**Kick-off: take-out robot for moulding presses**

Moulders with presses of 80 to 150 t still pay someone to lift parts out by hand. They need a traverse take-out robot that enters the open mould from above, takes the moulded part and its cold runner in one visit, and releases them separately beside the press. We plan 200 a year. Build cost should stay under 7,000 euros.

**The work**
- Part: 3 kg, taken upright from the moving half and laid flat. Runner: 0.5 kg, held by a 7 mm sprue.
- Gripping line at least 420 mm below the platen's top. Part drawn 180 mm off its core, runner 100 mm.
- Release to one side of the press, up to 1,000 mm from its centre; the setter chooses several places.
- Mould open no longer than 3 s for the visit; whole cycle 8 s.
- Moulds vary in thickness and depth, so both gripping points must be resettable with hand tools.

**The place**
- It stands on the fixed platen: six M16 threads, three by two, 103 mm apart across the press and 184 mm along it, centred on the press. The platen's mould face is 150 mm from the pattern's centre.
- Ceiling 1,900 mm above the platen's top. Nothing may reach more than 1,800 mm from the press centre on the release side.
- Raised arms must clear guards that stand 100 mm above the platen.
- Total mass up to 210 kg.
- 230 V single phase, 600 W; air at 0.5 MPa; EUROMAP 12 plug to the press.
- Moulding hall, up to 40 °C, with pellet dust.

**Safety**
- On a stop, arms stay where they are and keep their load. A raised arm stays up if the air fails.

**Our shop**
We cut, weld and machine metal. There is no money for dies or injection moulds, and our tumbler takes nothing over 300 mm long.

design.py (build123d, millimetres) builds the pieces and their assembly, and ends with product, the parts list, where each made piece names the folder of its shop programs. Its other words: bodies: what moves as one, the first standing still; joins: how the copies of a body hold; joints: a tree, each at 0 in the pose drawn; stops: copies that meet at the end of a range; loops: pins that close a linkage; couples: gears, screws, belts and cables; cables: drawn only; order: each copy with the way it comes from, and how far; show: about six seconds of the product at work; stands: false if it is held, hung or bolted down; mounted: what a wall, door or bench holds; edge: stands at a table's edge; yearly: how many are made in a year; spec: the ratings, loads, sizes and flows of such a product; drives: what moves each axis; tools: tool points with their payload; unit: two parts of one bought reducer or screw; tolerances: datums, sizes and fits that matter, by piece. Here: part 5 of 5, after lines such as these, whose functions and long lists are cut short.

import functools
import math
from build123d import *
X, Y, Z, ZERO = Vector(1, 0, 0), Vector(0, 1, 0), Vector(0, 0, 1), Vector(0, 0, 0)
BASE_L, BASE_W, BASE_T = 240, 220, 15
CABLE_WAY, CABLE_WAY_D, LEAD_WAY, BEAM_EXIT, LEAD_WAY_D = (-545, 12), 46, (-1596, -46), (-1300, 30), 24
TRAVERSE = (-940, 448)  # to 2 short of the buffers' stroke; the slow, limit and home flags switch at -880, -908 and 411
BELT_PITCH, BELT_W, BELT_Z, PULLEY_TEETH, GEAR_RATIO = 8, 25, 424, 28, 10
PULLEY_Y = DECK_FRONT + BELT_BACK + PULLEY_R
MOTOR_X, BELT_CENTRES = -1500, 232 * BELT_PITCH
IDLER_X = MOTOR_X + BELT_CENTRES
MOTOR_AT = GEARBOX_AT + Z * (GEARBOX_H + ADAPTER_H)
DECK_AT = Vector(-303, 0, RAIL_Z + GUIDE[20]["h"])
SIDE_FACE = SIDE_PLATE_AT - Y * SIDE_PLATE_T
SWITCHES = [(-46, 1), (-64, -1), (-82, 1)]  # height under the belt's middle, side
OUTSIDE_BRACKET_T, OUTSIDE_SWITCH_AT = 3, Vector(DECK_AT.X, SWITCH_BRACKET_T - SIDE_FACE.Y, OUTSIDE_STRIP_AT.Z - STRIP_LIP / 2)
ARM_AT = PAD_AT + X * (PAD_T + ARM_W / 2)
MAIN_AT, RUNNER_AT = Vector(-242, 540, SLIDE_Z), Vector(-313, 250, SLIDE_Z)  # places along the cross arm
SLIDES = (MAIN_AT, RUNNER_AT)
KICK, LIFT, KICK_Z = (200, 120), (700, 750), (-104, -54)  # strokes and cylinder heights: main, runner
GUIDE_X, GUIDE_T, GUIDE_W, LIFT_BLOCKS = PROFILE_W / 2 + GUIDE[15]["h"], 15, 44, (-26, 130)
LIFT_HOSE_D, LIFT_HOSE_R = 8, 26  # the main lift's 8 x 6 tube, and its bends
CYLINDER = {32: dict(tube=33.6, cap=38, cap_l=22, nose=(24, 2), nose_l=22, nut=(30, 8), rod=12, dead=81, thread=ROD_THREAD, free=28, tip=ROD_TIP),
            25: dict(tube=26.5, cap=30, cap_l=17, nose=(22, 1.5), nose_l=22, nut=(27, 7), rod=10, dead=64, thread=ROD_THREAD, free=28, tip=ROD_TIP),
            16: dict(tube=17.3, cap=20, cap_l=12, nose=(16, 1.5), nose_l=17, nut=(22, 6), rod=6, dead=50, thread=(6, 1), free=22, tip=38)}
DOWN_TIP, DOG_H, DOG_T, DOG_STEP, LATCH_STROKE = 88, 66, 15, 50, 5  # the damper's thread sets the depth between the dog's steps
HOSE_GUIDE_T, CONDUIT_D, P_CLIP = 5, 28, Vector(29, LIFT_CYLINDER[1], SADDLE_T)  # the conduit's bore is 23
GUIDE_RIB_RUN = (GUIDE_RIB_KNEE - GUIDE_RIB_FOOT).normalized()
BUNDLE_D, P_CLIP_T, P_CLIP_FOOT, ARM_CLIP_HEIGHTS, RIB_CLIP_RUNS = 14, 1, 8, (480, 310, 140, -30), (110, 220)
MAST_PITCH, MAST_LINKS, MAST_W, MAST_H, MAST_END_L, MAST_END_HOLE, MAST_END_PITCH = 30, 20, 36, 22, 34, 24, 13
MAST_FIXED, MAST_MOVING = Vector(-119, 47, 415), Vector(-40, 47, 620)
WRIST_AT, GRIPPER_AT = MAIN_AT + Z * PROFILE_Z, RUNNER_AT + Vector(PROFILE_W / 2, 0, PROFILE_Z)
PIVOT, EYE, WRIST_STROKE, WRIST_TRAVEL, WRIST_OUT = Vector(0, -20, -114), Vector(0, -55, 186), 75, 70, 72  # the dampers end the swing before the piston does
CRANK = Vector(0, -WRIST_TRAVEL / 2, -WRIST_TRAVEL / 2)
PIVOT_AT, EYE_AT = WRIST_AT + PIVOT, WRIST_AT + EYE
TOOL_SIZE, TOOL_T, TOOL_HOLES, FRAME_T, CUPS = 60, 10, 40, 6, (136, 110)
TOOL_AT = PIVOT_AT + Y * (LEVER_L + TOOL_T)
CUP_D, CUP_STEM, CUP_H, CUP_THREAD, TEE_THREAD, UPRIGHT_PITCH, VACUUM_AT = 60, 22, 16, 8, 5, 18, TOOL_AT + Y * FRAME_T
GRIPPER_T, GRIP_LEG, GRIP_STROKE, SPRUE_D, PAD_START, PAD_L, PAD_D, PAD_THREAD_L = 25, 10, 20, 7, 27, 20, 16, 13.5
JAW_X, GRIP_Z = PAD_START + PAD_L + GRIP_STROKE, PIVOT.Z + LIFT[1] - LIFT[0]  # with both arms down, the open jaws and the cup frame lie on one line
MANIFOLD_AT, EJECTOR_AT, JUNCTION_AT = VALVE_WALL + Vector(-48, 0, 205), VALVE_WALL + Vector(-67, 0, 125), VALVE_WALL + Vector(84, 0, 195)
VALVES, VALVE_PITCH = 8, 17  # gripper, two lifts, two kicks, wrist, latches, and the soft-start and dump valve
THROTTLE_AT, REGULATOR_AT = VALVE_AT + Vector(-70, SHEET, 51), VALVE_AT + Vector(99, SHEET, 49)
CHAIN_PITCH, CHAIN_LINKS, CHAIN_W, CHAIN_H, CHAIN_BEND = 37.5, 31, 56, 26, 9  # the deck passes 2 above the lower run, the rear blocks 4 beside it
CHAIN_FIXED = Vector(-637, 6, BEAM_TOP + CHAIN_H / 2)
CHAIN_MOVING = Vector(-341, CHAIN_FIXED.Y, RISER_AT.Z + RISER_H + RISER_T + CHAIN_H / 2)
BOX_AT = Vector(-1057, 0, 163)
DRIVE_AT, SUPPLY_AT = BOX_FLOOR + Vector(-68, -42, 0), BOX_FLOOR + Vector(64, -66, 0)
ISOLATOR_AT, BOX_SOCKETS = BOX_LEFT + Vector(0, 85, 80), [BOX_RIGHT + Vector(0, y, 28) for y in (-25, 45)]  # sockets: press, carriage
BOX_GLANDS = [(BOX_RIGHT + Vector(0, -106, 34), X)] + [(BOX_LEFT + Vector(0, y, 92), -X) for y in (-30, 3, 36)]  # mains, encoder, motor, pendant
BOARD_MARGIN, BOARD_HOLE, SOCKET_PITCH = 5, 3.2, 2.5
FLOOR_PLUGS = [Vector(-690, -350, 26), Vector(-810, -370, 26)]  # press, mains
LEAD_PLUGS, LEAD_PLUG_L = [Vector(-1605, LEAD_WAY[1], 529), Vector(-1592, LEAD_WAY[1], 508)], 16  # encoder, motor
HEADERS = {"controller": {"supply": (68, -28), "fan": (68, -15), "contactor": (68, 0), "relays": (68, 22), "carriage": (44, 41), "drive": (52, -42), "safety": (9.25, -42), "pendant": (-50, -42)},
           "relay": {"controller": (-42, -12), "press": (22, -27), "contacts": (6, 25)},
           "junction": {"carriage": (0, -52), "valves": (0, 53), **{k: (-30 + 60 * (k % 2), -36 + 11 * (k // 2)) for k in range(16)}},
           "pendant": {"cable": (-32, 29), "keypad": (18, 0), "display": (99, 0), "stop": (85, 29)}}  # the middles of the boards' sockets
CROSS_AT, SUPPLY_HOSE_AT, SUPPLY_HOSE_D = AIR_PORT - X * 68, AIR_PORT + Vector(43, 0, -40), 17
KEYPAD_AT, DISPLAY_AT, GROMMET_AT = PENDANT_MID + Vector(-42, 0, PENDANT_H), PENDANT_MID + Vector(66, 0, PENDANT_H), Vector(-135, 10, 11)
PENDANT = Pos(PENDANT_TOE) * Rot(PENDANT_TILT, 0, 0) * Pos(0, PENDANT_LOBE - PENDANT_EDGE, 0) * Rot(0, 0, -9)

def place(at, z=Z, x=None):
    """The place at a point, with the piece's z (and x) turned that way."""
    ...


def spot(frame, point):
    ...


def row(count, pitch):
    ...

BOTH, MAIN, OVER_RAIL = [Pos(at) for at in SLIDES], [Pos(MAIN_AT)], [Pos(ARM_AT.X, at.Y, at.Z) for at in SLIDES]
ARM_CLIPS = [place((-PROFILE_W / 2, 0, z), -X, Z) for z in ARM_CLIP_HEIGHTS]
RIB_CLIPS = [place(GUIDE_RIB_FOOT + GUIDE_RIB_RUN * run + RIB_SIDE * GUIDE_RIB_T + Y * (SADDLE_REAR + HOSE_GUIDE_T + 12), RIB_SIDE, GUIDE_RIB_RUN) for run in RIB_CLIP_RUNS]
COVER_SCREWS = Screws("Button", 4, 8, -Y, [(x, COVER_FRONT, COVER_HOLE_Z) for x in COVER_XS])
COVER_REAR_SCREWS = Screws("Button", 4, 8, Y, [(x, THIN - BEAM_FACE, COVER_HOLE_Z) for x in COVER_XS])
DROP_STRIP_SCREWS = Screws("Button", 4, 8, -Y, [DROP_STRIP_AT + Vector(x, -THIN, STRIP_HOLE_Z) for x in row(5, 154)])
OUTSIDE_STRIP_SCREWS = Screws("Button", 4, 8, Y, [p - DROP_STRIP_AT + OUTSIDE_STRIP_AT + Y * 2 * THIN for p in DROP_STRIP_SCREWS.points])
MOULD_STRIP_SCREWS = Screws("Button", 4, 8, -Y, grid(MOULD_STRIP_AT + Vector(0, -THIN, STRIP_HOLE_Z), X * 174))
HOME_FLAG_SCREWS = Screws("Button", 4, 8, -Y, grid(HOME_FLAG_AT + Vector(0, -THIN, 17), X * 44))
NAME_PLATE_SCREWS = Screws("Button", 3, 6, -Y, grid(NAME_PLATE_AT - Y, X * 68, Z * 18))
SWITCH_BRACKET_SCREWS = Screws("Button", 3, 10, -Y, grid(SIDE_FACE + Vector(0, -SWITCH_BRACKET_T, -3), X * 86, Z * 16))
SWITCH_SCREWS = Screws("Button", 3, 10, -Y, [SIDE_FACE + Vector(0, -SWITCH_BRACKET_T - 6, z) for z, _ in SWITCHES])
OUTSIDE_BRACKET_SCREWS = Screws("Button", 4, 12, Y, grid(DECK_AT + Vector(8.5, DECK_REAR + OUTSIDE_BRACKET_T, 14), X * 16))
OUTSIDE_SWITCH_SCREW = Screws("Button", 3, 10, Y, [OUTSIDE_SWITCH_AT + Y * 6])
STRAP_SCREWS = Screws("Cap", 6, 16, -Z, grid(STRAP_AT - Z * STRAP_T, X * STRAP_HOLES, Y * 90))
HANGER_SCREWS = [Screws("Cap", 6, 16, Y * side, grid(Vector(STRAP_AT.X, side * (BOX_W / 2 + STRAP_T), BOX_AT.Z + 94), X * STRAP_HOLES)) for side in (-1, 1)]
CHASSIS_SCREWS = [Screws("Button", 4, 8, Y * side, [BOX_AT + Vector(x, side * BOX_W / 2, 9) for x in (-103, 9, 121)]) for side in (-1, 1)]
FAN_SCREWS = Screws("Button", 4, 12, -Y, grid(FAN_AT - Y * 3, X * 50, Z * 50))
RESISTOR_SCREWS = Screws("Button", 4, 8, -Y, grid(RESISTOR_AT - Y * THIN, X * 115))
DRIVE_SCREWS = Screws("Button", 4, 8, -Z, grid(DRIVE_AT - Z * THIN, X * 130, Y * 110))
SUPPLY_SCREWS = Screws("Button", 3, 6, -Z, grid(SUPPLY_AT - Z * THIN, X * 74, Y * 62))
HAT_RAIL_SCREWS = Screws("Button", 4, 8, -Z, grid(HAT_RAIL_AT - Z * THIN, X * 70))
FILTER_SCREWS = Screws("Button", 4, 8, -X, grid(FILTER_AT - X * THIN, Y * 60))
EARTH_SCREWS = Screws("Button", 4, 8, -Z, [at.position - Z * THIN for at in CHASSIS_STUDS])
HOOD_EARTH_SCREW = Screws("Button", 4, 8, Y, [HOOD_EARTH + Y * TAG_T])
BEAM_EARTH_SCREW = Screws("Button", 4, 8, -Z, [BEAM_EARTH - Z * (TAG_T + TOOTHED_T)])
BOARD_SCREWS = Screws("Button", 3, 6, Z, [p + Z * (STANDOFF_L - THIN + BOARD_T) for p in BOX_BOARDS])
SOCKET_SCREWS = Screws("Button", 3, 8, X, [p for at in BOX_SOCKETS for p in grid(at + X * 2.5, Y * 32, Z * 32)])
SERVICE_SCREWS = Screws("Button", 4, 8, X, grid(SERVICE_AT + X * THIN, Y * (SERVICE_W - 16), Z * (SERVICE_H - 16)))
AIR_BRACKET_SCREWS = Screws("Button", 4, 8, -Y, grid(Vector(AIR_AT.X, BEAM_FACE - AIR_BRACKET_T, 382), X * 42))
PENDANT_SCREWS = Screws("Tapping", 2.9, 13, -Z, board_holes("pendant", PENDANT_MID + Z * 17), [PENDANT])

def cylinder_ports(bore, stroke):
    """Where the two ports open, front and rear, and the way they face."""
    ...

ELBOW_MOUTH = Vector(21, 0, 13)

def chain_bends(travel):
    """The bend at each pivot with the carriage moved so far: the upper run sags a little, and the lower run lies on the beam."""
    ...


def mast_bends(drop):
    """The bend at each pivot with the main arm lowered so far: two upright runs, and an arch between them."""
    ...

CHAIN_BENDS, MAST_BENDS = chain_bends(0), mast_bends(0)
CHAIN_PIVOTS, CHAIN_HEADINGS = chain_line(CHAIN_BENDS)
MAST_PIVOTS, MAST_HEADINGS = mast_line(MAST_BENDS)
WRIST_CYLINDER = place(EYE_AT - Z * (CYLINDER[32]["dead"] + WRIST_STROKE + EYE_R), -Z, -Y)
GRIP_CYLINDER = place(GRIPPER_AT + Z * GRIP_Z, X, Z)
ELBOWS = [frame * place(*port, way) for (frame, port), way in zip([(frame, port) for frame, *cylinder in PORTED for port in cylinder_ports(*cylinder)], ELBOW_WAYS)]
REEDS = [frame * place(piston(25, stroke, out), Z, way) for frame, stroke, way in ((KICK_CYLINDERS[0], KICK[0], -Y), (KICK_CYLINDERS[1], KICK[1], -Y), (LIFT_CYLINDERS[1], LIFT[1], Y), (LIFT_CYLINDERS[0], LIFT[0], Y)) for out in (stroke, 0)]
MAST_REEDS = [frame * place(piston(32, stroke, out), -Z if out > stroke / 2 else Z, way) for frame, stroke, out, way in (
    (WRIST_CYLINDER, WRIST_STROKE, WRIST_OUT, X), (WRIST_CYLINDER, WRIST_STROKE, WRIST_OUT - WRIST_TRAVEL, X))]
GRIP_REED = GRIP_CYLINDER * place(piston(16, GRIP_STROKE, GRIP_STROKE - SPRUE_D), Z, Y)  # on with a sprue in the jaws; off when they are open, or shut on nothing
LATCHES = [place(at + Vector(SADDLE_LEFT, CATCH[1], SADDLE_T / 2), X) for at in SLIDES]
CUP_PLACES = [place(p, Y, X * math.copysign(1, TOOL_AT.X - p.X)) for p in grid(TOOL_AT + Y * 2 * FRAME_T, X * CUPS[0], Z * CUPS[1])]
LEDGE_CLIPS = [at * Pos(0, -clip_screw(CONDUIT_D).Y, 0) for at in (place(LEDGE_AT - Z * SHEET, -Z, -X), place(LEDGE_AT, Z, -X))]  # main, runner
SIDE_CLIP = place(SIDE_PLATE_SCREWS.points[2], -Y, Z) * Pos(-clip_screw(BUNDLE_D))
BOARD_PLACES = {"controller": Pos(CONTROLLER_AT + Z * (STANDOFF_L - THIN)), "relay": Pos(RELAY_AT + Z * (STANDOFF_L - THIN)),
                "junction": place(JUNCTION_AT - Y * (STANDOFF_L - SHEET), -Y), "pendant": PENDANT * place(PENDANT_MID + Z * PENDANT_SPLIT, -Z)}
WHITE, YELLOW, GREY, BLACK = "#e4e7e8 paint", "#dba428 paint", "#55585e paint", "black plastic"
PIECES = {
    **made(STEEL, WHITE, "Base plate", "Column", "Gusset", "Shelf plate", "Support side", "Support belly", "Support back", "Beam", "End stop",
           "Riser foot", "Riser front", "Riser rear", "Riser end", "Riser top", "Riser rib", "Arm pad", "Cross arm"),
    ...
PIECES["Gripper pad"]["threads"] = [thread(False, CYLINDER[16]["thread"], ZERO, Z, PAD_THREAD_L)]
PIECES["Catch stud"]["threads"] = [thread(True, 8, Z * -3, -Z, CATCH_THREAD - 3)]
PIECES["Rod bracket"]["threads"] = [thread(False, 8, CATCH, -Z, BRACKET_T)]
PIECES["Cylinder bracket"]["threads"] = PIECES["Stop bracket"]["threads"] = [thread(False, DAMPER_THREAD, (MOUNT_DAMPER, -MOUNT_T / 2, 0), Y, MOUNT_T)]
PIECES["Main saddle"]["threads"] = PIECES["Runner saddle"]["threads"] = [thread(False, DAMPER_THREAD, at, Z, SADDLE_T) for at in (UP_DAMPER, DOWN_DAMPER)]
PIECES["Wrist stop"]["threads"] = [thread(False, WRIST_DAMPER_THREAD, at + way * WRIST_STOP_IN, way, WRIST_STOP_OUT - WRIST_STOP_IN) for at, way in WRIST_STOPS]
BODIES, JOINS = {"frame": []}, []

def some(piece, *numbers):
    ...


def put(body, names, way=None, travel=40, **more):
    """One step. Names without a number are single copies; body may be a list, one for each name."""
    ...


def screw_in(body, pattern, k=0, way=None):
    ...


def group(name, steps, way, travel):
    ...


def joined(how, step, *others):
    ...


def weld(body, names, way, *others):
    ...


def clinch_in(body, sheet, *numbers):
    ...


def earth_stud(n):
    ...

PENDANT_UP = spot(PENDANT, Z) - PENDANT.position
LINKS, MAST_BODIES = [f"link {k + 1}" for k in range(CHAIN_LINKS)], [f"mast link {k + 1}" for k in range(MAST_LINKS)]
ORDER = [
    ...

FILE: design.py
    *group("air unit", [put("frame", "Air unit body"), put("frame", "Air unit bowl", -Z), put("frame", "Gauge bezel", -Y), put("frame", "Air unit gauge", -Y), put("frame", "Cross fitting", -X), put("frame", "Brass union", -X),
                        put("frame", "Brass elbow-1", Z), put("frame", "Brass elbow-2", -Z), put("frame", "Inlet elbow", X),
                        put("frame", "Air bracket", Z), put("frame", "Air unit nut", Z), put("frame", "Air unit knob", Z)], -Y, 60),
    put("frame", "Hose clamp", -Z, 20), put("frame", ["Home flag", "Name plate"], -Y), screw_in("frame", HOME_FLAG_SCREWS), screw_in("frame", AIR_BRACKET_SCREWS), screw_in("frame", NAME_PLATE_SCREWS),
    put("frame", ["Drop zone strip", "Mould zone strip"], -Y), screw_in("frame", DROP_STRIP_SCREWS), screw_in("frame", MOULD_STRIP_SCREWS),
    put("carriage", "Switch bracket", -Y), screw_in("carriage", SWITCH_BRACKET_SCREWS), put("carriage", some("Proximity switch", 1, 2, 3), -Y), screw_in("carriage", SWITCH_SCREWS),
    put("frame", "Drop zone strip-2", Y), screw_in("frame", OUTSIDE_STRIP_SCREWS),
    put("carriage", "Outside bracket", Y), screw_in("carriage", OUTSIDE_BRACKET_SCREWS), put("carriage", "Proximity switch-4", Y), screw_in("carriage", OUTSIDE_SWITCH_SCREW),
    # Control box
    put("frame", some("Box strap", 1, 2), -Z), screw_in("frame", STRAP_SCREWS),
    put("frame", "Earth tag-7", -Z, 10), put("frame", "Toothed washer-7", -Z, 10), screw_in("frame", BEAM_EARTH_SCREW),
    *group("hood", [put("frame", "Box hood"), put("frame", ["Fan", "Brake resistor"], Y), put("frame", "Fan filter", -Y), screw_in("frame", FAN_SCREWS), screw_in("frame", RESISTOR_SCREWS),
                    put("frame", "Earth tag-8", Y, 10), screw_in("frame", HOOD_EARTH_SCREW), *earth_stud(6)], -Z, 50),
    screw_in("frame", HANGER_SCREWS[0]), put("frame", some("Nut M6", 4, 5), Y, 15), screw_in("frame", HANGER_SCREWS[1]), put("frame", some("Nut M6", 6, 7), -Y, 15),
    *group("chassis", [put("frame", "Box chassis"), joined("press", put("frame", some("Board standoff", *range(5, 13)), -Z, 15), "Box chassis-1"),
                       *clinch_in("frame", "Box chassis-1", *range(1, 7), *range(24, 28)), screw_in("frame", EARTH_SCREWS), *[step for n in range(1, 6) for step in earth_stud(n)],
                       put("frame", "Hat rail", Z), screw_in("frame", HAT_RAIL_SCREWS), put("frame", some("Nut M4", 7, 8), Z, 15),
                       joined("snap", put("frame", ["Contactor", "Safety relay", "Breaker"], Z, 130), "Hat rail-1"),
                       *[step for k, (_, way) in enumerate(BOX_GLANDS) for step in (put("frame", f"Gland-{k + 2}", way, 20), put("frame", f"Gland nut-{k + 2}", -way, 12))],
                       put("frame", ["Servo drive", "Power supply", "Controller board", "Relay board"], Z, 130),
                       *[screw_in("frame", pattern) for pattern in (DRIVE_SCREWS, SUPPLY_SCREWS, BOARD_SCREWS)],
                       put("frame", "Mains filter", Z, 60), screw_in("frame", FILTER_SCREWS), put("frame", "Main switch", Z, 70), put("frame", "Main switch knob", -X, 20),
                       put("frame", ["Interlock socket", "Round socket"], X), screw_in("frame", SOCKET_SCREWS), put("frame", some("Nut M3", *range(1, 9)), -X, 15), put("frame", ["Interlock plug", "Round plug"], X)], -Z, 125),
    *[screw_in("frame", pattern) for pattern in CHASSIS_SCREWS], put("frame", "Service lid", X, 20), screw_in("frame", SERVICE_SCREWS), put("frame", ["Press plug", "Mains plug"], Z),
    # End covers and pendant
    put("frame", some("Cover standoff", 1, 2, 3, 4), -Y, 15),
    *[step for end in ("Idler", "Motor") for step in group(f"{end} cover", [put("frame", f"{end} cover skirt"), weld("frame", f"{end} cover top", Z, f"{end} cover skirt-1")], Z, 300)],
    screw_in("frame", COVER_SCREWS), screw_in("frame", COVER_REAR_SCREWS), put("frame", "Lead grommet", Z, 12), put("frame", ["Encoder plug", "Lead plug"], Z),
    *group("pendant", [put("pendant", "Pendant top"), joined("glue", put("pendant", "Keypad", PENDANT_UP), "Pendant top-1"), joined("glue", put("pendant", "Display", -PENDANT_UP), "Pendant top-1"),
                       put("pendant", ["Stop button body", "Stop button head"], PENDANT_UP), put("pendant", "Stop button nut", -PENDANT_UP), put("pendant", "Pendant board", -PENDANT_UP),
                       *group("pendant base", [put("pendant", "Pendant base"), put("pendant", "Grommet", -PENDANT.y_axis.direction, 12)], -PENDANT_UP, 40),
                       screw_in("pendant", PENDANT_SCREWS, way=-PENDANT_UP)], Z, 200),
]
JOINS += [["Gearbox input-1", "Motor rotor-1", "clamp"], *[join for n in (1, 2) for join in ([f"Bearing outer ring-{n}", "Idler-1", "press"], [f"Dome clip-{n}", "Valve box front-1", "weld"])]]


# ---------------------------------------------------------------- joints, drives and the working cycle

def joint(name, kind, on, at, axis, limits=None, moves=None, **more):
    return {"name": name, "type": kind, "on": on, "moves": moves or name, "at": list(at), "axis": list(axis), **({"range": list(limits)} if limits else {}), **more}


def air_drive(name, piece, newtons, speed):
    """Rated at 0.5 MPa, peak at 0.7 MPa."""
    return {"joint": name, "by": [f"{piece} cylinder-1", f"{piece} rod-1"], "rated": newtons, "peak": round(1.4 * newtons, 1), "speed": speed}


def rolling(axis, start, end, seconds, others):
    chain, pitch, bends, drawn, led = CHAINS[axis]
    count = round(abs(end - start) / pitch)
    shares = [(k + 1) / count for k in range(count)]
    return [{"move": {**{name: a + (b - a) * share for name, (a, b) in {axis: (start, end), **others}.items()},
                      **{f"{chain} {k + 1}": round(bend - drawn[k], 3) for k, bend in enumerate(bends(start + (end - start) * share)) if k in led}},
             "seconds": round(seconds / count, 3), "steady": True} for share in shares]


ARMS = ("main", "runner")

CHAINS = {"traverse": ("chain", CHAIN_PITCH, chain_bends, CHAIN_BENDS, range(3, CHAIN_LINKS)), "main lift": ("mast chain", MAST_PITCH, mast_bends, MAST_BENDS, range(1, MAST_LINKS - 1))}
JOINTS = [
    joint("traverse", "slide", "frame", DECK_AT, X, TRAVERSE, "carriage"),
    joint("pulley", "hinge", "frame", (MOTOR_X, PULLEY_Y, BELT_Z), Z), joint("rotor", "hinge", "frame", MOTOR_AT, Z), joint("idler", "hinge", "frame", (IDLER_X, PULLEY_Y, BELT_Z), Z),
    *[one for arm, at, kick, lift, latch in zip(ARMS, SLIDES, KICK, LIFT, LATCHES) for one in (
        joint(f"{arm} kick", "slide", "carriage", (ARM_AT.X, at.Y, at.Z), Y, (0, kick), f"{arm} slide"),
        joint(f"{arm} latch", "slide", f"{arm} slide", latch.position, -X, (0, LATCH_STROKE)),
        joint(f"{arm} lift", "slide", f"{arm} slide", at + X * GUIDE_X, -Z, (0, lift), f"{arm} arm", after={f"{arm} latch": LATCH_STROKE}))],
    joint("wrist", "hinge", "main arm", PIVOT_AT, -X, (0, 90)),
    joint("wrist cylinder", "hinge", "main arm", EYE_AT, X), joint("wrist rod", "slide", "wrist cylinder", WRIST_CYLINDER.position, Z, (0, WRIST_TRAVEL)),
    joint("gripper", "slide", "runner arm", GRIP_CYLINDER.position, X, (0, GRIP_STROKE)),
    joint("pendant", "slide", "frame", PENDANT.position, Z, (0, 200), loose=True),
    joint("chain 1", "hinge", "carriage", CHAIN_MOVING, -Y, (-5, 10), LINKS[0], slack=True),
    *[joint(f"chain {k + 2}", "hinge", on, at, -Y, (-5 - bend, 30 - bend), link, limp=True) for k, (on, link, at, bend) in enumerate(zip(LINKS, LINKS[1:], CHAIN_PIVOTS[1:], CHAIN_BENDS[1:]))],
    joint("mast chain 1", "hinge", "main slide", MAST_PIVOTS[0], Y, (-5, 48), MAST_BODIES[0], slack=True),
    *[joint(f"mast chain {k + 2}", "hinge", on, at, Y, (-5 - bend, 48 - bend), link, limp=True) for k, (on, link, at, bend) in enumerate(zip(MAST_BODIES, MAST_BODIES[1:], MAST_PIVOTS[1:], MAST_BENDS[1:]))],
]
OVER_MOULD, OVER_CONVEYOR = -MAIN_AT.X, -13 * CHAIN_PITCH
SHOW = [
    {"move": {"main latch": LATCH_STROKE, "runner latch": LATCH_STROKE}, "seconds": 0.1},
    *rolling("traverse", 0, OVER_MOULD, 0.5, {}),
    *rolling("main lift", 0, LIFT[0], 0.7, {"runner lift": (0, LIFT[1])}),
    {"move": {"main kick": KICK[0], "runner kick": KICK[1]}, "seconds": 0.5},
    {"move": {"gripper": GRIP_STROKE - SPRUE_D}, "seconds": 0.15},
    {"move": {"main kick": 0, "runner kick": 0}, "seconds": 0.5},
    *rolling("main lift", LIFT[0], 0, 0.7, {"runner lift": (LIFT[1], 0)}),
    *rolling("traverse", OVER_MOULD, OVER_CONVEYOR, 1.2, {"wrist": (0, 90)}),
    *rolling("main lift", 0, LIFT[0], 0.7, {"gripper": (GRIP_STROKE - SPRUE_D, 0)}),
    *rolling("main lift", LIFT[0], 0, 0.7, {}),
    *rolling("traverse", OVER_CONVEYOR, 0, 0.9, {"wrist": (90, 0)}),
]


# ---------------------------------------------------------------- hoses and cables

def rounded(route):
    """Points and directions along a route. A name says which body carries the corners after it, and a number how widely they are rounded."""
    corners, body, radius = [], "frame", 200
    for item in route:
        if isinstance(item, str):
            body = item
        elif isinstance(item, (int, float)):
            radius = item
        else:
            corners.append((body, Vector(item), radius))
    runs = [b[1] - a[1] for a, b in zip(corners, corners[1:])]
    turns = [0] + [math.tan(math.radians(a.get_angle(b)) / 2) for a, b in zip(runs, runs[1:])] + [0]
    through = []
    for k, run in enumerate(runs):
        for n, side in ((k, 1), (k + 1, -1)):
            body, corner, radius = corners[n]
            room = min(runs[j].length / (turns[j] + turns[j + 1] + 1e-9) for j in (n - 1, n) if 0 <= j < len(runs))
            point = corner + run.normalized() * (side * turns[n] * min(radius, room))
            if not through or (point - Vector(through[-1][1])).length > 2:
                through.append([body, list(point), list(run.normalized())])
    return through


def cable(d, finish, *route):
    return {"d": d, "finish": finish, "through": rounded(route)}


def chain_cable(d, finish, y, below, above):
    """A line that rises through the beam and runs through the drag chain in lane y."""
    lane, x = Y * (y - CHAIN_FIXED.Y), CABLE_WAY[0] + 7
    links = [[link, list((a + b) / 2 + lane), list((a - b).normalized())] for link, a, b in zip(LINKS, CHAIN_PIVOTS, CHAIN_PIVOTS[1:])]
    return {"d": d, "finish": finish, "through": rounded([*below, 55, (x, y, 205), 40, (x, y, CHAIN_FIXED.Z), CHAIN_FIXED + lane]) + links[::-1] + rounded(["carriage", 4 * d, CHAIN_MOVING + lane, *above])}


def moved(route, by):
    return [item if isinstance(item, (str, int, float)) else Vector(item) + by for item in route]


def strand(route, k, spread=4):
    """Strand number k of a bundle."""
    return moved(route, Vector(spread, -spread, 0).rotate(Axis(ZERO, (1, 1, 1)), 137 * k))


def wrist_cable(d, finish, k, lane, start, end):
    """A line to the wrist: through the main conduit, up the hose guide's rib, over the mast's chain in its lane, and down the arm's clips."""
    links = [[link, list((a + b) / 2 + Y * lane), list((b - a).normalized())] for link, a, b in zip(MAST_BODIES, MAST_PIVOTS, MAST_PIVOTS[1:])]
    up = rounded([*start, *strand([*MAIN_LOOP, *UP_GUIDE], k, 2.4), *moved([MAST_PIVOTS[0] - Z * 70, MAST_PIVOTS[0] - Z * 12], Y * lane)])
    down = rounded(["main arm", 30, *moved([MAST_PIVOTS[-1], MAST_PIVOTS[-1] - Z * 56], Y * lane), *strand(DOWN_ARM, k, 2.4), *end])
    return {"d": d, "finish": finish, "through": up + links + down}


def twin(*route):
    """The two cores of a twin lead, one socket pitch apart."""
    return [cable(2, LEAD, *moved(route, X * SOCKET_PITCH * k)) for k in (0, 1)]


def into(frame, point, lead):
    """The last two corners of a line that comes against a frame's x."""
    return [spot(frame, Vector(point) + X * lead), spot(frame, point)]


def socket(name, header, lead):
    """The first two corners of a lead that leaves a board."""
    return [spot(BOARD_PLACES[name], (*HEADERS[name][header], z)) for z in (10, 10 + lead)]


def valve_port(valve, port):
    return MANIFOLD_AT + Vector(row(VALVES, VALVE_PITCH)[valve], -62, 20 * port - 18)


def from_valve(valve, port, bend=19):
    return ["carriage", bend, valve_port(valve, port), valve_port(valve, port) - Y * 32, *strand([(-160, -168, 782), (-150, -105, 778), *BOX_EXIT], 2 * valve + port)]


def from_throttle(k, bend=19):
    return ["carriage", bend, THROTTLE_AT + Vector(38, 12, 14 + 16 * k), *strand([(-160, -136, 718 + 16 * k), BOX_EXIT[-1]], k)]


def from_board(k):
    return ["carriage", 10, *socket("junction", k, 22), *strand([(-146, -108, 775), *BOX_EXIT], k)]


def to_reed(at, side, bore=25):
    return [spot(at, (CYLINDER[bore]["tube"] / 2 + 5.5, 0, side * z)) for z in (26, 12)]


EARTH, HOSE, BLUE, LEAD, WIRE = "#7fa83a plastic", "black rubber", "#27324a plastic", "#2a2b2e rubber", "#8c8e90 rubber"
PAIR = ((-SOCKET_PITCH / 2, "red plastic"), (SOCKET_PITCH / 2, BLACK))
BOX_EXIT = [(-150, -105, 728), (-150, -45, 728)]
CLIPPED = [spot(frame, P_CLIP + Z * (CONDUIT_D / 2 + P_CLIP_T)) for frame in OVER_RAIL]
HELD = [spot(at, Z * (CONDUIT_D / 2 + P_CLIP_T)) for at in LEDGE_CLIPS]
MAIN_CONDUIT = [90, HELD[0] + X * 52, (0, -5, 640), (-5, 130, 545), (5, 360, 545), "main slide", (10, 320, 878), CLIPPED[0] + Vector(150, 50, 204), CLIPPED[0] + X * 140, CLIPPED[0] - X * 8]
RUNNER_CONDUIT = [90, HELD[1] + X * 28, 120, (40, 45, 828), (147, 45, 675), "runner slide", (168, 200, 542), (20, 196, 650), CLIPPED[1] + X * 70, CLIPPED[1] - X * 8]
MAIN_LOOP, RUNNER_LOOP = [[LIFT_HOSE_R, at - X * 45, *route] for at, route in zip(HELD, (MAIN_CONDUIT, RUNNER_CONDUIT))]
BUNDLE = [spot(MAIN[0] * at, Z * (BUNDLE_D / 2 + P_CLIP_T)) for at in ARM_CLIPS + RIB_CLIPS]
UP_GUIDE = [20, (-156, 486, 674), (-126, 665, 690), (-240, 665, 675), BUNDLE[4] - GUIDE_RIB_RUN * 36, BUNDLE[5] + GUIDE_RIB_RUN * 24, MAIN_AT + Vector(-112, 85, 290)]
DOWN_ARM = [BUNDLE[0] + Z * 30, 20, BUNDLE[3] - Z * 24, BUNDLE[3] + Vector(-25, -5, -54)]
OVER_RUNNER = [(-311, -100, 928), (-311, -100, 995), 60, (-350, -70, 1050), (-500, -40, 1095), 300, (-470, 20, 1330), "runner arm", (-440, 120, 1640), 60]
DOWN_RUNNER = [(-342, 251, 1690), (-342, 251, 1210), (-331, 251, 1150)]  # outside the stop dog at each of its places, then into the clips
TO_TRAY = [20, (-105, -25, 650), (-105, -10, 545), (-100, 150, 548)]
COIL = [[p for k in loops for p in ((-860 + 4 * k, -158 - 4 * k, 312 - 4 * k), (-985 + 3 * k, -158 - 4 * k, 316 - 4 * k), (-1085 + 16 * k, -195 - 6 * k, 20 + 9 * (k % 3)),
                                    (-960 + 14 * k, -300 + 16 * k, 6 + 4 * k), (-715 - 17 * k, -150 - 8 * k, 10 + 14 * (k % 4)))] for loops in ((0, 2, 4, 6), (1, 3, 5))]
PLUG_ENDS = [at + X * 44 for at in BOX_SOCKETS]
MAINS_END = BOX_GLANDS[0][0] - X * 10

CABLES = [
    cable(SUPPLY_HOSE_D, "#76767a rubber", SUPPLY_HOSE_AT, (106, -122, 100), (205, -122, 5), (305, -122, 45), (280, -122, 230), 56, (208, -116, 478), (222, 110, 481), 150, (200, 108, 270), (275, 10, 105),
          (290, -140, 250), 56, (232, -116, 478), (241, 108, 478), 90, (222, 108, 280), (250, 10, 185), (262, -128, 320), 56, (192, -116, 478), (200, 75, 478)),
    chain_cable(10, HOSE, 12, [CROSS_AT - X * 40, (-150, -122, 215), (-270, -40, 135), (-420, 12, 140)], [(-177, 12, 706), (-177, -83, 715), MANIFOLD_AT + Vector(60, -11, -44)]),
    chain_cable(6, HOSE, -4, [CROSS_AT + Vector(-25, 0, 31), (-85, -122, 253), (-170, -115, 195), (-280, -50, 140), (-420, -4, 150)],
                [(-189, -4, 706), (-189, -83, 712), (-189, -83, 778), EJECTOR_AT + Vector(47, -11, 0)]),
    chain_cable(6, HOSE, 3, [CROSS_AT + Vector(-25, 0, -31), (-70, -122, 191), (-160, -115, 175), (-280, -30, 125), (-420, 3, 130)], [(-260, 3, 706), (-166, 3, 718), (-166, -108, 702), REGULATOR_AT + Vector(-25, 40, 0)]),
    cable(6, "#b9b27a plastic", "carriage", 19, REGULATOR_AT + Vector(35, 40, -7), (-55, -108, 585), (-52, -66, 585), (-57, -86, 700), (-57, -86, 772), (-164, -86, 772), MANIFOLD_AT + Vector(73, -14, -40)),
    *[cable(CONDUIT_D, HOSE, "carriage", at - X * 14, *route) for at, route in zip(HELD, (MAIN_CONDUIT, RUNNER_CONDUIT))],
    # Valves 1 and 2: the lifts, whose rod sides breathe through the throttles
    *[cable(d, BLUE, "carriage", bend, at, at - Y * lead, at + Vector(4, -lead, -40), at + Vector(8, -2, -70), at + Vector(8, -2, -90))
      for at, d, bend, lead in ((valve_port(1, 0), LIFT_HOSE_D, LIFT_HOSE_R, 29), (valve_port(2, 0), 6, 19, 22))],
    cable(LIFT_HOSE_D, HOSE, *from_throttle(0, LIFT_HOSE_R), *strand(MAIN_LOOP, 0), LIFT_HOSE_R, (-152, 482, 674), (-152, 441, 673), (-118, 419, 672), (-118, 378, 671),
          *into(ELBOWS[4], ELBOW_MOUTH, 87)),
    cable(LIFT_HOSE_D, HOSE, *from_valve(1, 1, LIFT_HOSE_R), *strand(MAIN_LOOP, 1), LIFT_HOSE_R, (-156, 490, 671), (-159, 490, 730), (-185.5, 486, 800), (-185.5, 486, 1361),
          *into(ELBOWS[5], ELBOW_MOUTH, 12)),
    cable(6, HOSE, *from_throttle(1), *strand(RUNNER_LOOP, 0), 19, *into(ELBOWS[6], ELBOW_MOUTH, 28)),
    cable(6, HOSE, *from_valve(2, 1), *strand(RUNNER_LOOP, 1), 19, (-220, 196, 672), (-225, 196, 730), (-257.5, 196, 800), (-257.5, 196, 1422), *into(ELBOWS[7], ELBOW_MOUTH, 10)),
    # Valves 3 and 4: the kicks
    cable(6, BLUE, *from_valve(3, 0), *strand(TO_TRAY, 0), (-38, 240, 548), (-38, 400, 548), *into(ELBOWS[0], ELBOW_MOUTH, 40)),
    cable(6, BLUE, *from_valve(3, 1), *strand(TO_TRAY, 1), *into(ELBOWS[1], ELBOW_MOUTH, 40)),
    *[cable(6, BLUE, *from_valve(4, k), (-140, 0, 725), *into(ELBOWS[2 + k], ELBOW_MOUTH, 36)) for k in (0, 1)],
    # Valve 5: the wrist; valve 6: both latches; valve 0: the gripper, by a twin hose down the runner arm's clips
    *[wrist_cable(4, BLUE, 2 + k, 4.2 * k - 3.2, from_valve(5, k), [13, "wrist cylinder", *into(ELBOWS[8 + k], ELBOW_MOUTH, 24)]) for k in (0, 1)],
    *[cable(4, BLUE, *moved(from_valve(6, 0), Z * side), *strand(loop, 4), 13, at - X * 24, at + Vector(-24, -45, 0), latch.position + Vector(-50, -45, 0), spot(latch, Z * -50), spot(latch, Z * -30))
      for side, loop, at, latch in zip((-2.5, 2.5), (MAIN_LOOP, RUNNER_LOOP), CLIPPED, LATCHES)],
    *[cable(4, "#85868c rubber", "carriage", 13, valve_port(0, k), valve_port(0, k) - Y * (28 - 6 * k),
            *moved([(-292, -158 + 2 * k, 890), (-292, -134, 895), (-300, -134, 926), *OVER_RUNNER, *DOWN_RUNNER], Y * (4.4 * k - 2.2)),
            13, (-331, 248.8 + 4.4 * k, 325 + 25 * k), *[spot(GRIP_CYLINDER, at + way * out) for out in (22 + 14 * k, 11)])
      for k, (at, way) in enumerate(cylinder_ports(16, GRIP_STROKE))],
    # Vacuum: from the ejector, by a loop that hangs under the wrist's pivot, up into the tee on the cup frame, and on to each cup
    wrist_cable(6, BLUE, 5, -8.5, ["carriage", 19, EJECTOR_AT + Vector(0, -33, -20), EJECTOR_AT + Vector(0, -33, -50), *BOX_EXIT],
                ["wrist", 30, PIVOT_AT + Vector(-40, 20, -60), VACUUM_AT + Vector(0, 10, -60), VACUUM_AT + Vector(0, 10, -18)]),
    *[cable(4, BLUE, "wrist", 12, *into(at, (16, 0, 10), 12)[::-1], *into(place(VACUUM_AT + Z * math.copysign(5, at.position.Z - VACUUM_AT.Z), Y, -at.x_axis.direction), (16, 0, 10), 12)) for at in CUP_PLACES],
    # Sensor leads, from the junction board
    *[cable(3, LEAD, *from_board(k), *strand([20, (-150, -24, 728), (-232, -24, 728), (-236, -24, 526), (-236, -100, 526)], k),
            *strand([*[spot(SIDE_CLIP, (x, 0, BUNDLE_D / 2 + P_CLIP_T)) for x in (24, -20)], (-303, -122, 440), (-305, -122, 400)], k, 2.4), 10,
            SIDE_FACE + Vector(12 * side, -28, z + 6), SIDE_FACE + Vector(12 * side, -16, z)) for k, (z, side) in enumerate(SWITCHES)],
    cable(3, LEAD, *from_board(15), (-150, 50, 728), (-240, 84, 728), (-310, 84, 520), *moved([(-15, 2, 50), (-15, 2, 8)], OUTSIDE_SWITCH_AT)),
    *twin("carriage", 8, *socket("junction", 14, 22), (-150, -110, 932), (-290, -103, 932), *moved(OVER_RUNNER, Vector(-1.2, -3.4, 0)), *moved(DOWN_RUNNER, Vector(-1.25, -6, 0)),
          8, (-332.25, 245, 360), (-366, 234, 310), *to_reed(GRIP_REED, -1, 16)),
    *[core for k in (0, 1) for core in twin(*from_board(3 + k), *strand(TO_TRAY, 2 + k), 10, REEDS[k].position + Vector(-22, -50, 19), *to_reed(REEDS[k], -1))],
    *[core for k in (0, 1) for core in twin(*from_board(5 + k), (-90, 20, 620), REEDS[2 + k].position + Vector(-16, -46, 25), *to_reed(REEDS[2 + k], -1))],
    *twin(*from_board(7), *strand(RUNNER_LOOP, 2), 10, (-215, 178, 675), (-245, 177, 728), *to_reed(REEDS[4], -1)),
    *twin(*from_board(8), *strand(RUNNER_LOOP, 3), 10, (-215, 190, 675), (-260, 194, 800), (-260, 194, 1350), (-262, 178, 1385), *to_reed(REEDS[5], 1)),
    *twin(*from_board(9), *strand(MAIN_LOOP, 6), 10, (-150, 470, 680), (-172, 464, 730), *to_reed(REEDS[6], -1)),
    *twin(*from_board(10), *strand(MAIN_LOOP, 7), 10, (-150, 480, 680), (-152, 472, 735), (-187.5, 470.5, 790), *to_reed(REEDS[7], 1)),
    *[wrist_cable(2, LEAD, 8 + 2 * k + core, 4.3 + 2.1 * (2 * k + core), moved(from_board(11 + k), X * SOCKET_PITCH * core),
                  moved([10, "wrist cylinder", spot(MAST_REEDS[k], (22, side * 40, 26)), *to_reed(MAST_REEDS[k], 1, 32)], X * SOCKET_PITCH * core)) for k, side in enumerate((-1, 1)) for core in (0, 1)],
    cable(3, LEAD, "carriage", 10, *socket("junction", 13, 30), (-150, -112, 800), EJECTOR_AT + Vector(50, -33, 0), EJECTOR_AT + Vector(15, -33, 0)),
    cable(5, WIRE, "carriage", 16, *socket("junction", "valves", 22), MANIFOLD_AT + Vector(67, -38, 43)),
    # Carriage cable, motor and encoder cables, pendant cable, press cable and mains cable
    chain_cable(10, LEAD, 22.5, [32, PLUG_ENDS[1], PLUG_ENDS[1] + X * 52, (-825, -20, 135), 150, (-740, -20, 145), (-660, -10, 195), (-600, 20, 200)], [(-135, 22.5, 706), (-140, -125, 735), (-110, -128, 790), socket("junction", "carriage", 0)[0]]),
    *[cable(7, LEAD, 22, MOTOR_AT + Vector(-38, 0, z), (at.X + 24, PULLEY_Y, MOTOR_AT.Z + z), at + Z * 30, at + Z * (LEAD_PLUG_L / 2)) for z, at in zip((99, 72), LEAD_PLUGS)],
    *[cable(7, LEAD, 22, start - Z * (LEAD_PLUG_L / 2), start - Z * 24, (x, LEAD_WAY[1], 466), (x, LEAD_WAY[1], 402), (x, y, 402), (BEAM_EXIT[0], y, 408),
            (BEAM_EXIT[0], y, 340), at - X * 70, (plug, at.Y, at.Z), (plug, DRIVE_AT.Y + 45, DRIVE_AT.Z + 60))
      for start, x, y, (at, _), plug in zip(LEAD_PLUGS, (LEAD_WAY[0] - 4, LEAD_WAY[0] + 4), (BEAM_EXIT[1] - 5, BEAM_EXIT[1] + 5), BOX_GLANDS[1:], (DRIVE_AT.X - 18, DRIVE_AT.X - 46))],
    cable(6, "#8f8d86 rubber", "pendant", 19, *[spot(PENDANT, GROMMET_AT + Y * y) for y in (14, -25)], "frame", (-1440, -110, 480), 60, (-1448, -112, 320), (-1375, -108, 290), (-1345, -90, 355), 20, (-1480, 92, 360),
          (-1480, 92, 460), (-1480, 38, 460), (-1430, 38, 460), (-1412, -25, 460), (-1395, -70, 485), (-1375, -112, 460), 60, (-1325, -110, 375), (-1290, -100, 335), (-1300, 36, 300), 20, BOX_GLANDS[3][0] - X * 60, BOX_GLANDS[3][0] + X * 15, *socket("controller", "pendant", 74)[::-1]),
    cable(9, LEAD, 30, PLUG_ENDS[0], PLUG_ENDS[0] + X * 55, 200, (-770, -150, 200), *COIL[0], (-690, -260, 14), FLOOR_PLUGS[0] + Y * 30, FLOOR_PLUGS[0]),
    cable(8, LEAD, 26, MAINS_END, MAINS_END + X * 85, 200, (-810, -175, 220), *COIL[1], (-800, -290, 14), FLOOR_PLUGS[1] + Y * 30, FLOOR_PLUGS[1]),
    # In the control box: earth to chassis, hood, beam, power supply, drive and filter; mains to main switch, breaker, filter, contactor and drive; mains to the power supply; braking resistor
    *[cable(d, finish, 3.2 * d, *moved(route, BOX_AT)) for d, finish, *route in (
        (2.5, EARTH, MAINS_END - BOX_AT, (128, -106, 34), (128, -88, 20), (128, -94, 3.5), (128, -112, 3.5)),
        (2.5, EARTH, (128, 108, 3.5), (128, 128, 3.5), (128, 128, 40), (100, 130, 100), (60, 138.5, 100), (60, 138.5, 72)),
        (2.5, EARTH, (60, 144, 72), (60, 144, 130), (60, 90, 206), (60, 57, 206)),
        (2.5, EARTH, (128, -64, 3.5), (128, -50, 3.5), (128, -50, 40), (106, -64, 40), (106, -64, 18)),
        (2.5, EARTH, (-58, -118, 3.5), (-40, -118, 3.5), (-40, -122, 26), (-40, -107, 26)),
        (2.5, EARTH, (-112, -118, 3.5), (-136, -118, 3.5), (-136, -118, 65)),
        (4, LEAD, MAINS_END - BOX_AT, (124, -106, 34), (124, -100, 104), (-60, 75, 100), (-85, 75, 88), (-108, 75, 88)),
        (4, LEAD, (-108, 95, 88), (94, 95, 88), (94, 52, 88), (94, 52, 59)),
        (4, LEAD, (94, -8, 59), (94, -8, 92), (-60, -88, 92), (-122, -88, 92)),
        (4, LEAD, (-122, -108, 82), (-40, -108, 82), (26, -5, 82), (26, -5, 48)),
        (4, LEAD, (26, 45, 48), (26, 45, 82), (-14, 3, 82), (-14, 3, 62)),
        (4, LEAD, (38, -5, 48), (38, -5, 66), (50, -45, 66), (106, -50, 66), (106, -50, 18)),
        (3, LEAD, (-6, 3, 62), (-6, 3, 74), (14, -100, 74), (14, -130, 63), (0, -130, 63)))],
    *[cable(d, WIRE, 3.2 * d, *socket("controller", header, lead), *moved(route, BOX_AT)) for d, header, lead, *route in (
        (3, "supply", 90, (106, -80, 108), (106, -80, 18)),
        (3, "contactor", 54, (52, 45, 72), (52, 45, 48)),
        (5, "safety", 80, (72, 58, 97), (72, 58, 77)),
        (4, "drive", 62, (-50, 3, 80), (-50, 3, 62)),
        (6, "carriage", 50, (112, 110, 68), (112, 45, 32), (140, 45, 28)))],
    *[cable(1.5, colour, 6, *moved(socket("controller", "fan", 78 + side), Y * side), *moved([(30, -128, 98), (30, -128, 78)], BOX_AT + X * 2 * side)) for side, colour in PAIR],
    cable(4, WIRE, 13, *socket("controller", "relays", 30), *socket("relay", "controller", 30)[::-1]),
    cable(3, WIRE, 10, *moved([(72, -16, 77), (72, -16, 104), (-58, -16, 104), (-58, 3, 86), (-58, 3, 62)], BOX_AT)),
    cable(6, LEAD, 19, *socket("relay", "contacts", 74), *moved([(116, 100, 92), (116, -20, 92), (116, -20, 33), (140, -20, 33)], BOX_AT)),
    cable(4, WIRE, 13, *socket("relay", "press", 30), *moved([(108, 72, 48), (108, 20, 40), (118, -22, 22), (140, -25, 22)], BOX_AT)),
    # In the pendant: stop button, keypad's tail, display
    *[cable(1.5, colour, "pendant", 6, *[spot(PENDANT, p) for p in ((x - 18 + side, 26, 14), (x - 18 + side, 26, 5), (Y * 7.5).rotate(Axis.Z, 35 - 7 * (x + side)) + Z * 11)])
      for x in row(3, 2 * SOCKET_PITCH) for side, colour in PAIR],
    cable(1, WIRE, "pendant", *[spot(PENDANT, KEYPAD_AT + Vector(60, 0, z)) for z in (0, -7)]),
    cable(1, WIRE, "pendant", 3.2, *[spot(PENDANT, DISPLAY_AT + Vector(x, 0, z)) for x, z in ((28, -4), (33, -4), (33, -10))]),
]
product = {
    "name": "Traverse take-out robot",
    "yearly": 200,
    "pieces": PIECES,
    "bodies": BODIES,
    "joins": JOINS,
    "joints": JOINTS,
    # Each pair is screwed up and set square on the bench, its two dowel holes are reamed through both pieces, and it stays a pair
    "tolerances": {"together": [["Deck", "Riser foot"], ["Riser end", "Arm pad"], ["Arm profile", "Rod bracket"]]},
    "stops": [{"joint": f"{arm} {axis}", "at": at, "between": [piece, f"Damper-{damper + k}"]} for k, arm in enumerate(ARMS) for axis, at, piece, damper in (
        ("kick", 0, f"{arm.title()} lug-1", 1), ("kick", KICK[k], f"{arm.title()} lug-1", 3), ("lift", 0, f"Rod bracket-{k + 1}", 5), ("lift", LIFT[k], f"Stop dog-{k + 1}", 7))]
    + [{"joint": "wrist", "at": at, "between": ["Wrist striker-1", f"Wrist damper-{k + 1}"]} for k, at in enumerate((0, 90))],
    "loops": [{"between": ["wrist rod", "wrist"], "at": list(PIVOT_AT + CRANK), "axis": list(X)}, {"between": [LINKS[-1], "frame"], "at": list(CHAIN_FIXED), "axis": list(Y)},
              {"between": [MAST_BODIES[-1], "main arm"], "at": list(MAIN_AT + MAST_MOVING), "axis": list(Y)}],
    "couples": [{"follows": "pulley", "drive": "traverse", "ratio": 360 / (PULLEY_TEETH * BELT_PITCH), "between": ["Drive pulley-1", "Belt clamp-1"], "belt": "Belt-1"},
                {"follows": "idler", "drive": "pulley", "between": ["Idler-1", "Drive pulley-1"], "belt": "Belt-1"},
                {"follows": "rotor", "drive": "pulley", "ratio": GEAR_RATIO, "between": ["Gearbox input-1", "Gearbox output-1"], "unit": True}],
    "drives": [{"joint": "traverse", "by": ["Motor stator-1", "Motor rotor-1"], "rated": 310, "peak": 400, "speed": 1120},
               air_drive("main kick", "Main kick", 206, 400), air_drive("main lift", "Main lift", 206, 1200), air_drive("wrist", "Wrist", 12.1, 180),
               air_drive("runner kick", "Runner kick", 206, 400), air_drive("runner lift", "Runner lift", 206, 1200), air_drive("gripper", "Gripper", 100, 100),
               *[{"joint": f"{arm} latch", "by": [f"Latch cylinder-{k + 1}", f"Latch pin-{k + 1}"], "rated": 20, "peak": 30, "speed": 100} for k, arm in enumerate(ARMS)]],
    "tools": [{"on": "Tool plate-1", "at": list(TOOL_AT + Y * (2 * FRAME_T + CUP_STEM + CUP_H)), "payload_kg": 3},
              {"on": "Gripper frame-1", "at": list(GRIPPER_AT + Vector(JAW_X - SPRUE_D / 2, 0, GRIP_Z)), "payload_kg": 0.5}],
    # 230 V, 10 A: mains plug, main switch, breaker, filter; then the power supply and, through the contactor, the servo drive (3.5 A, 10.5 A peak).
    # Earth: its own stud on the chassis; from four more studs to the filter, the power supply, the drive, and the hood and on to the beam; from the drive to the motor by its cable's fourth core.
    # 24 V, 2.2 A: power supply to the controller board, and from there to the safety relay, the relay board, the junction board (carriage cable) and the pendant (pendant cable).
    # 5 V, 0.5 A: a converter on the controller board and one on the pendant board.
    # Servo motor: servo drive, motor cable 4 x 1 mm2. Encoder: servo drive, encoder cable. The drive takes pulse and direction from the controller board.
    # The axis is level and has no holding brake; without mains the drive shorts the windings.
    # Thirteen valve coils and the ejector, 0.1 A each: transistor outputs of the controller board, carriage cable, junction board, valve lead and ejector lead. Dump valve: safety relay, by the same cables.
    # Four proximity switches, eleven reed switches, the vacuum switch and the pressure switch: their leads, junction board, carriage cable, optocoupler inputs of the controller board.
    # Stop: each of the safety relay's two channels passes a contact of the stop button (pendant cable) and one of the force-guided relay that the press's stop and guard contacts hold (press cable).
    # The safety relay opens both poles of the valves at once, which also starts the drive's quick stop and tells the processor; 0.5 s later it takes the drive's torque off and drops the contactor.
    # It closes again only on the keypad's reset key, through the contactor's mirror contact; the processor has cleared its outputs, and waits for a start.
    # On a stop, or without mains or air, the 5/3 valves centre and their check valves hold lifts, kicks and wrist where they are; the manifold is vented, and refills softly.
    # On a stop the gripper and the ejector keep their hold, on their own air lines. Without air the latches hold an arm that is up.
    # Press: relay board, press cable. Mould area free is switched by the two arm-up reeds in series, or by the outside switch, and the robot's stop by the button's third contact, past the processor;
    # mould close and ejector are the processor's, and it reads four signals of the press. With the robot switched off, the press runs on its jumper plug.
    # Fan: 24 V socket of the controller board.
    # Air, 0.5 MPa, runs only in hoses and bought units, whose passages are not drawn
    "cables": CABLES,
    "order": ORDER,
    "show": SHOW,
    "stands": False,
    "mounted": ["Base plate-1"],
    "edge": [0, 1, BASE_W / 2 + 40],  # the fixed platen ends here, and the arms go down into the mould beyond it
    "spec": {"grams": 192000, "volts": 230, "watts": 600},
}
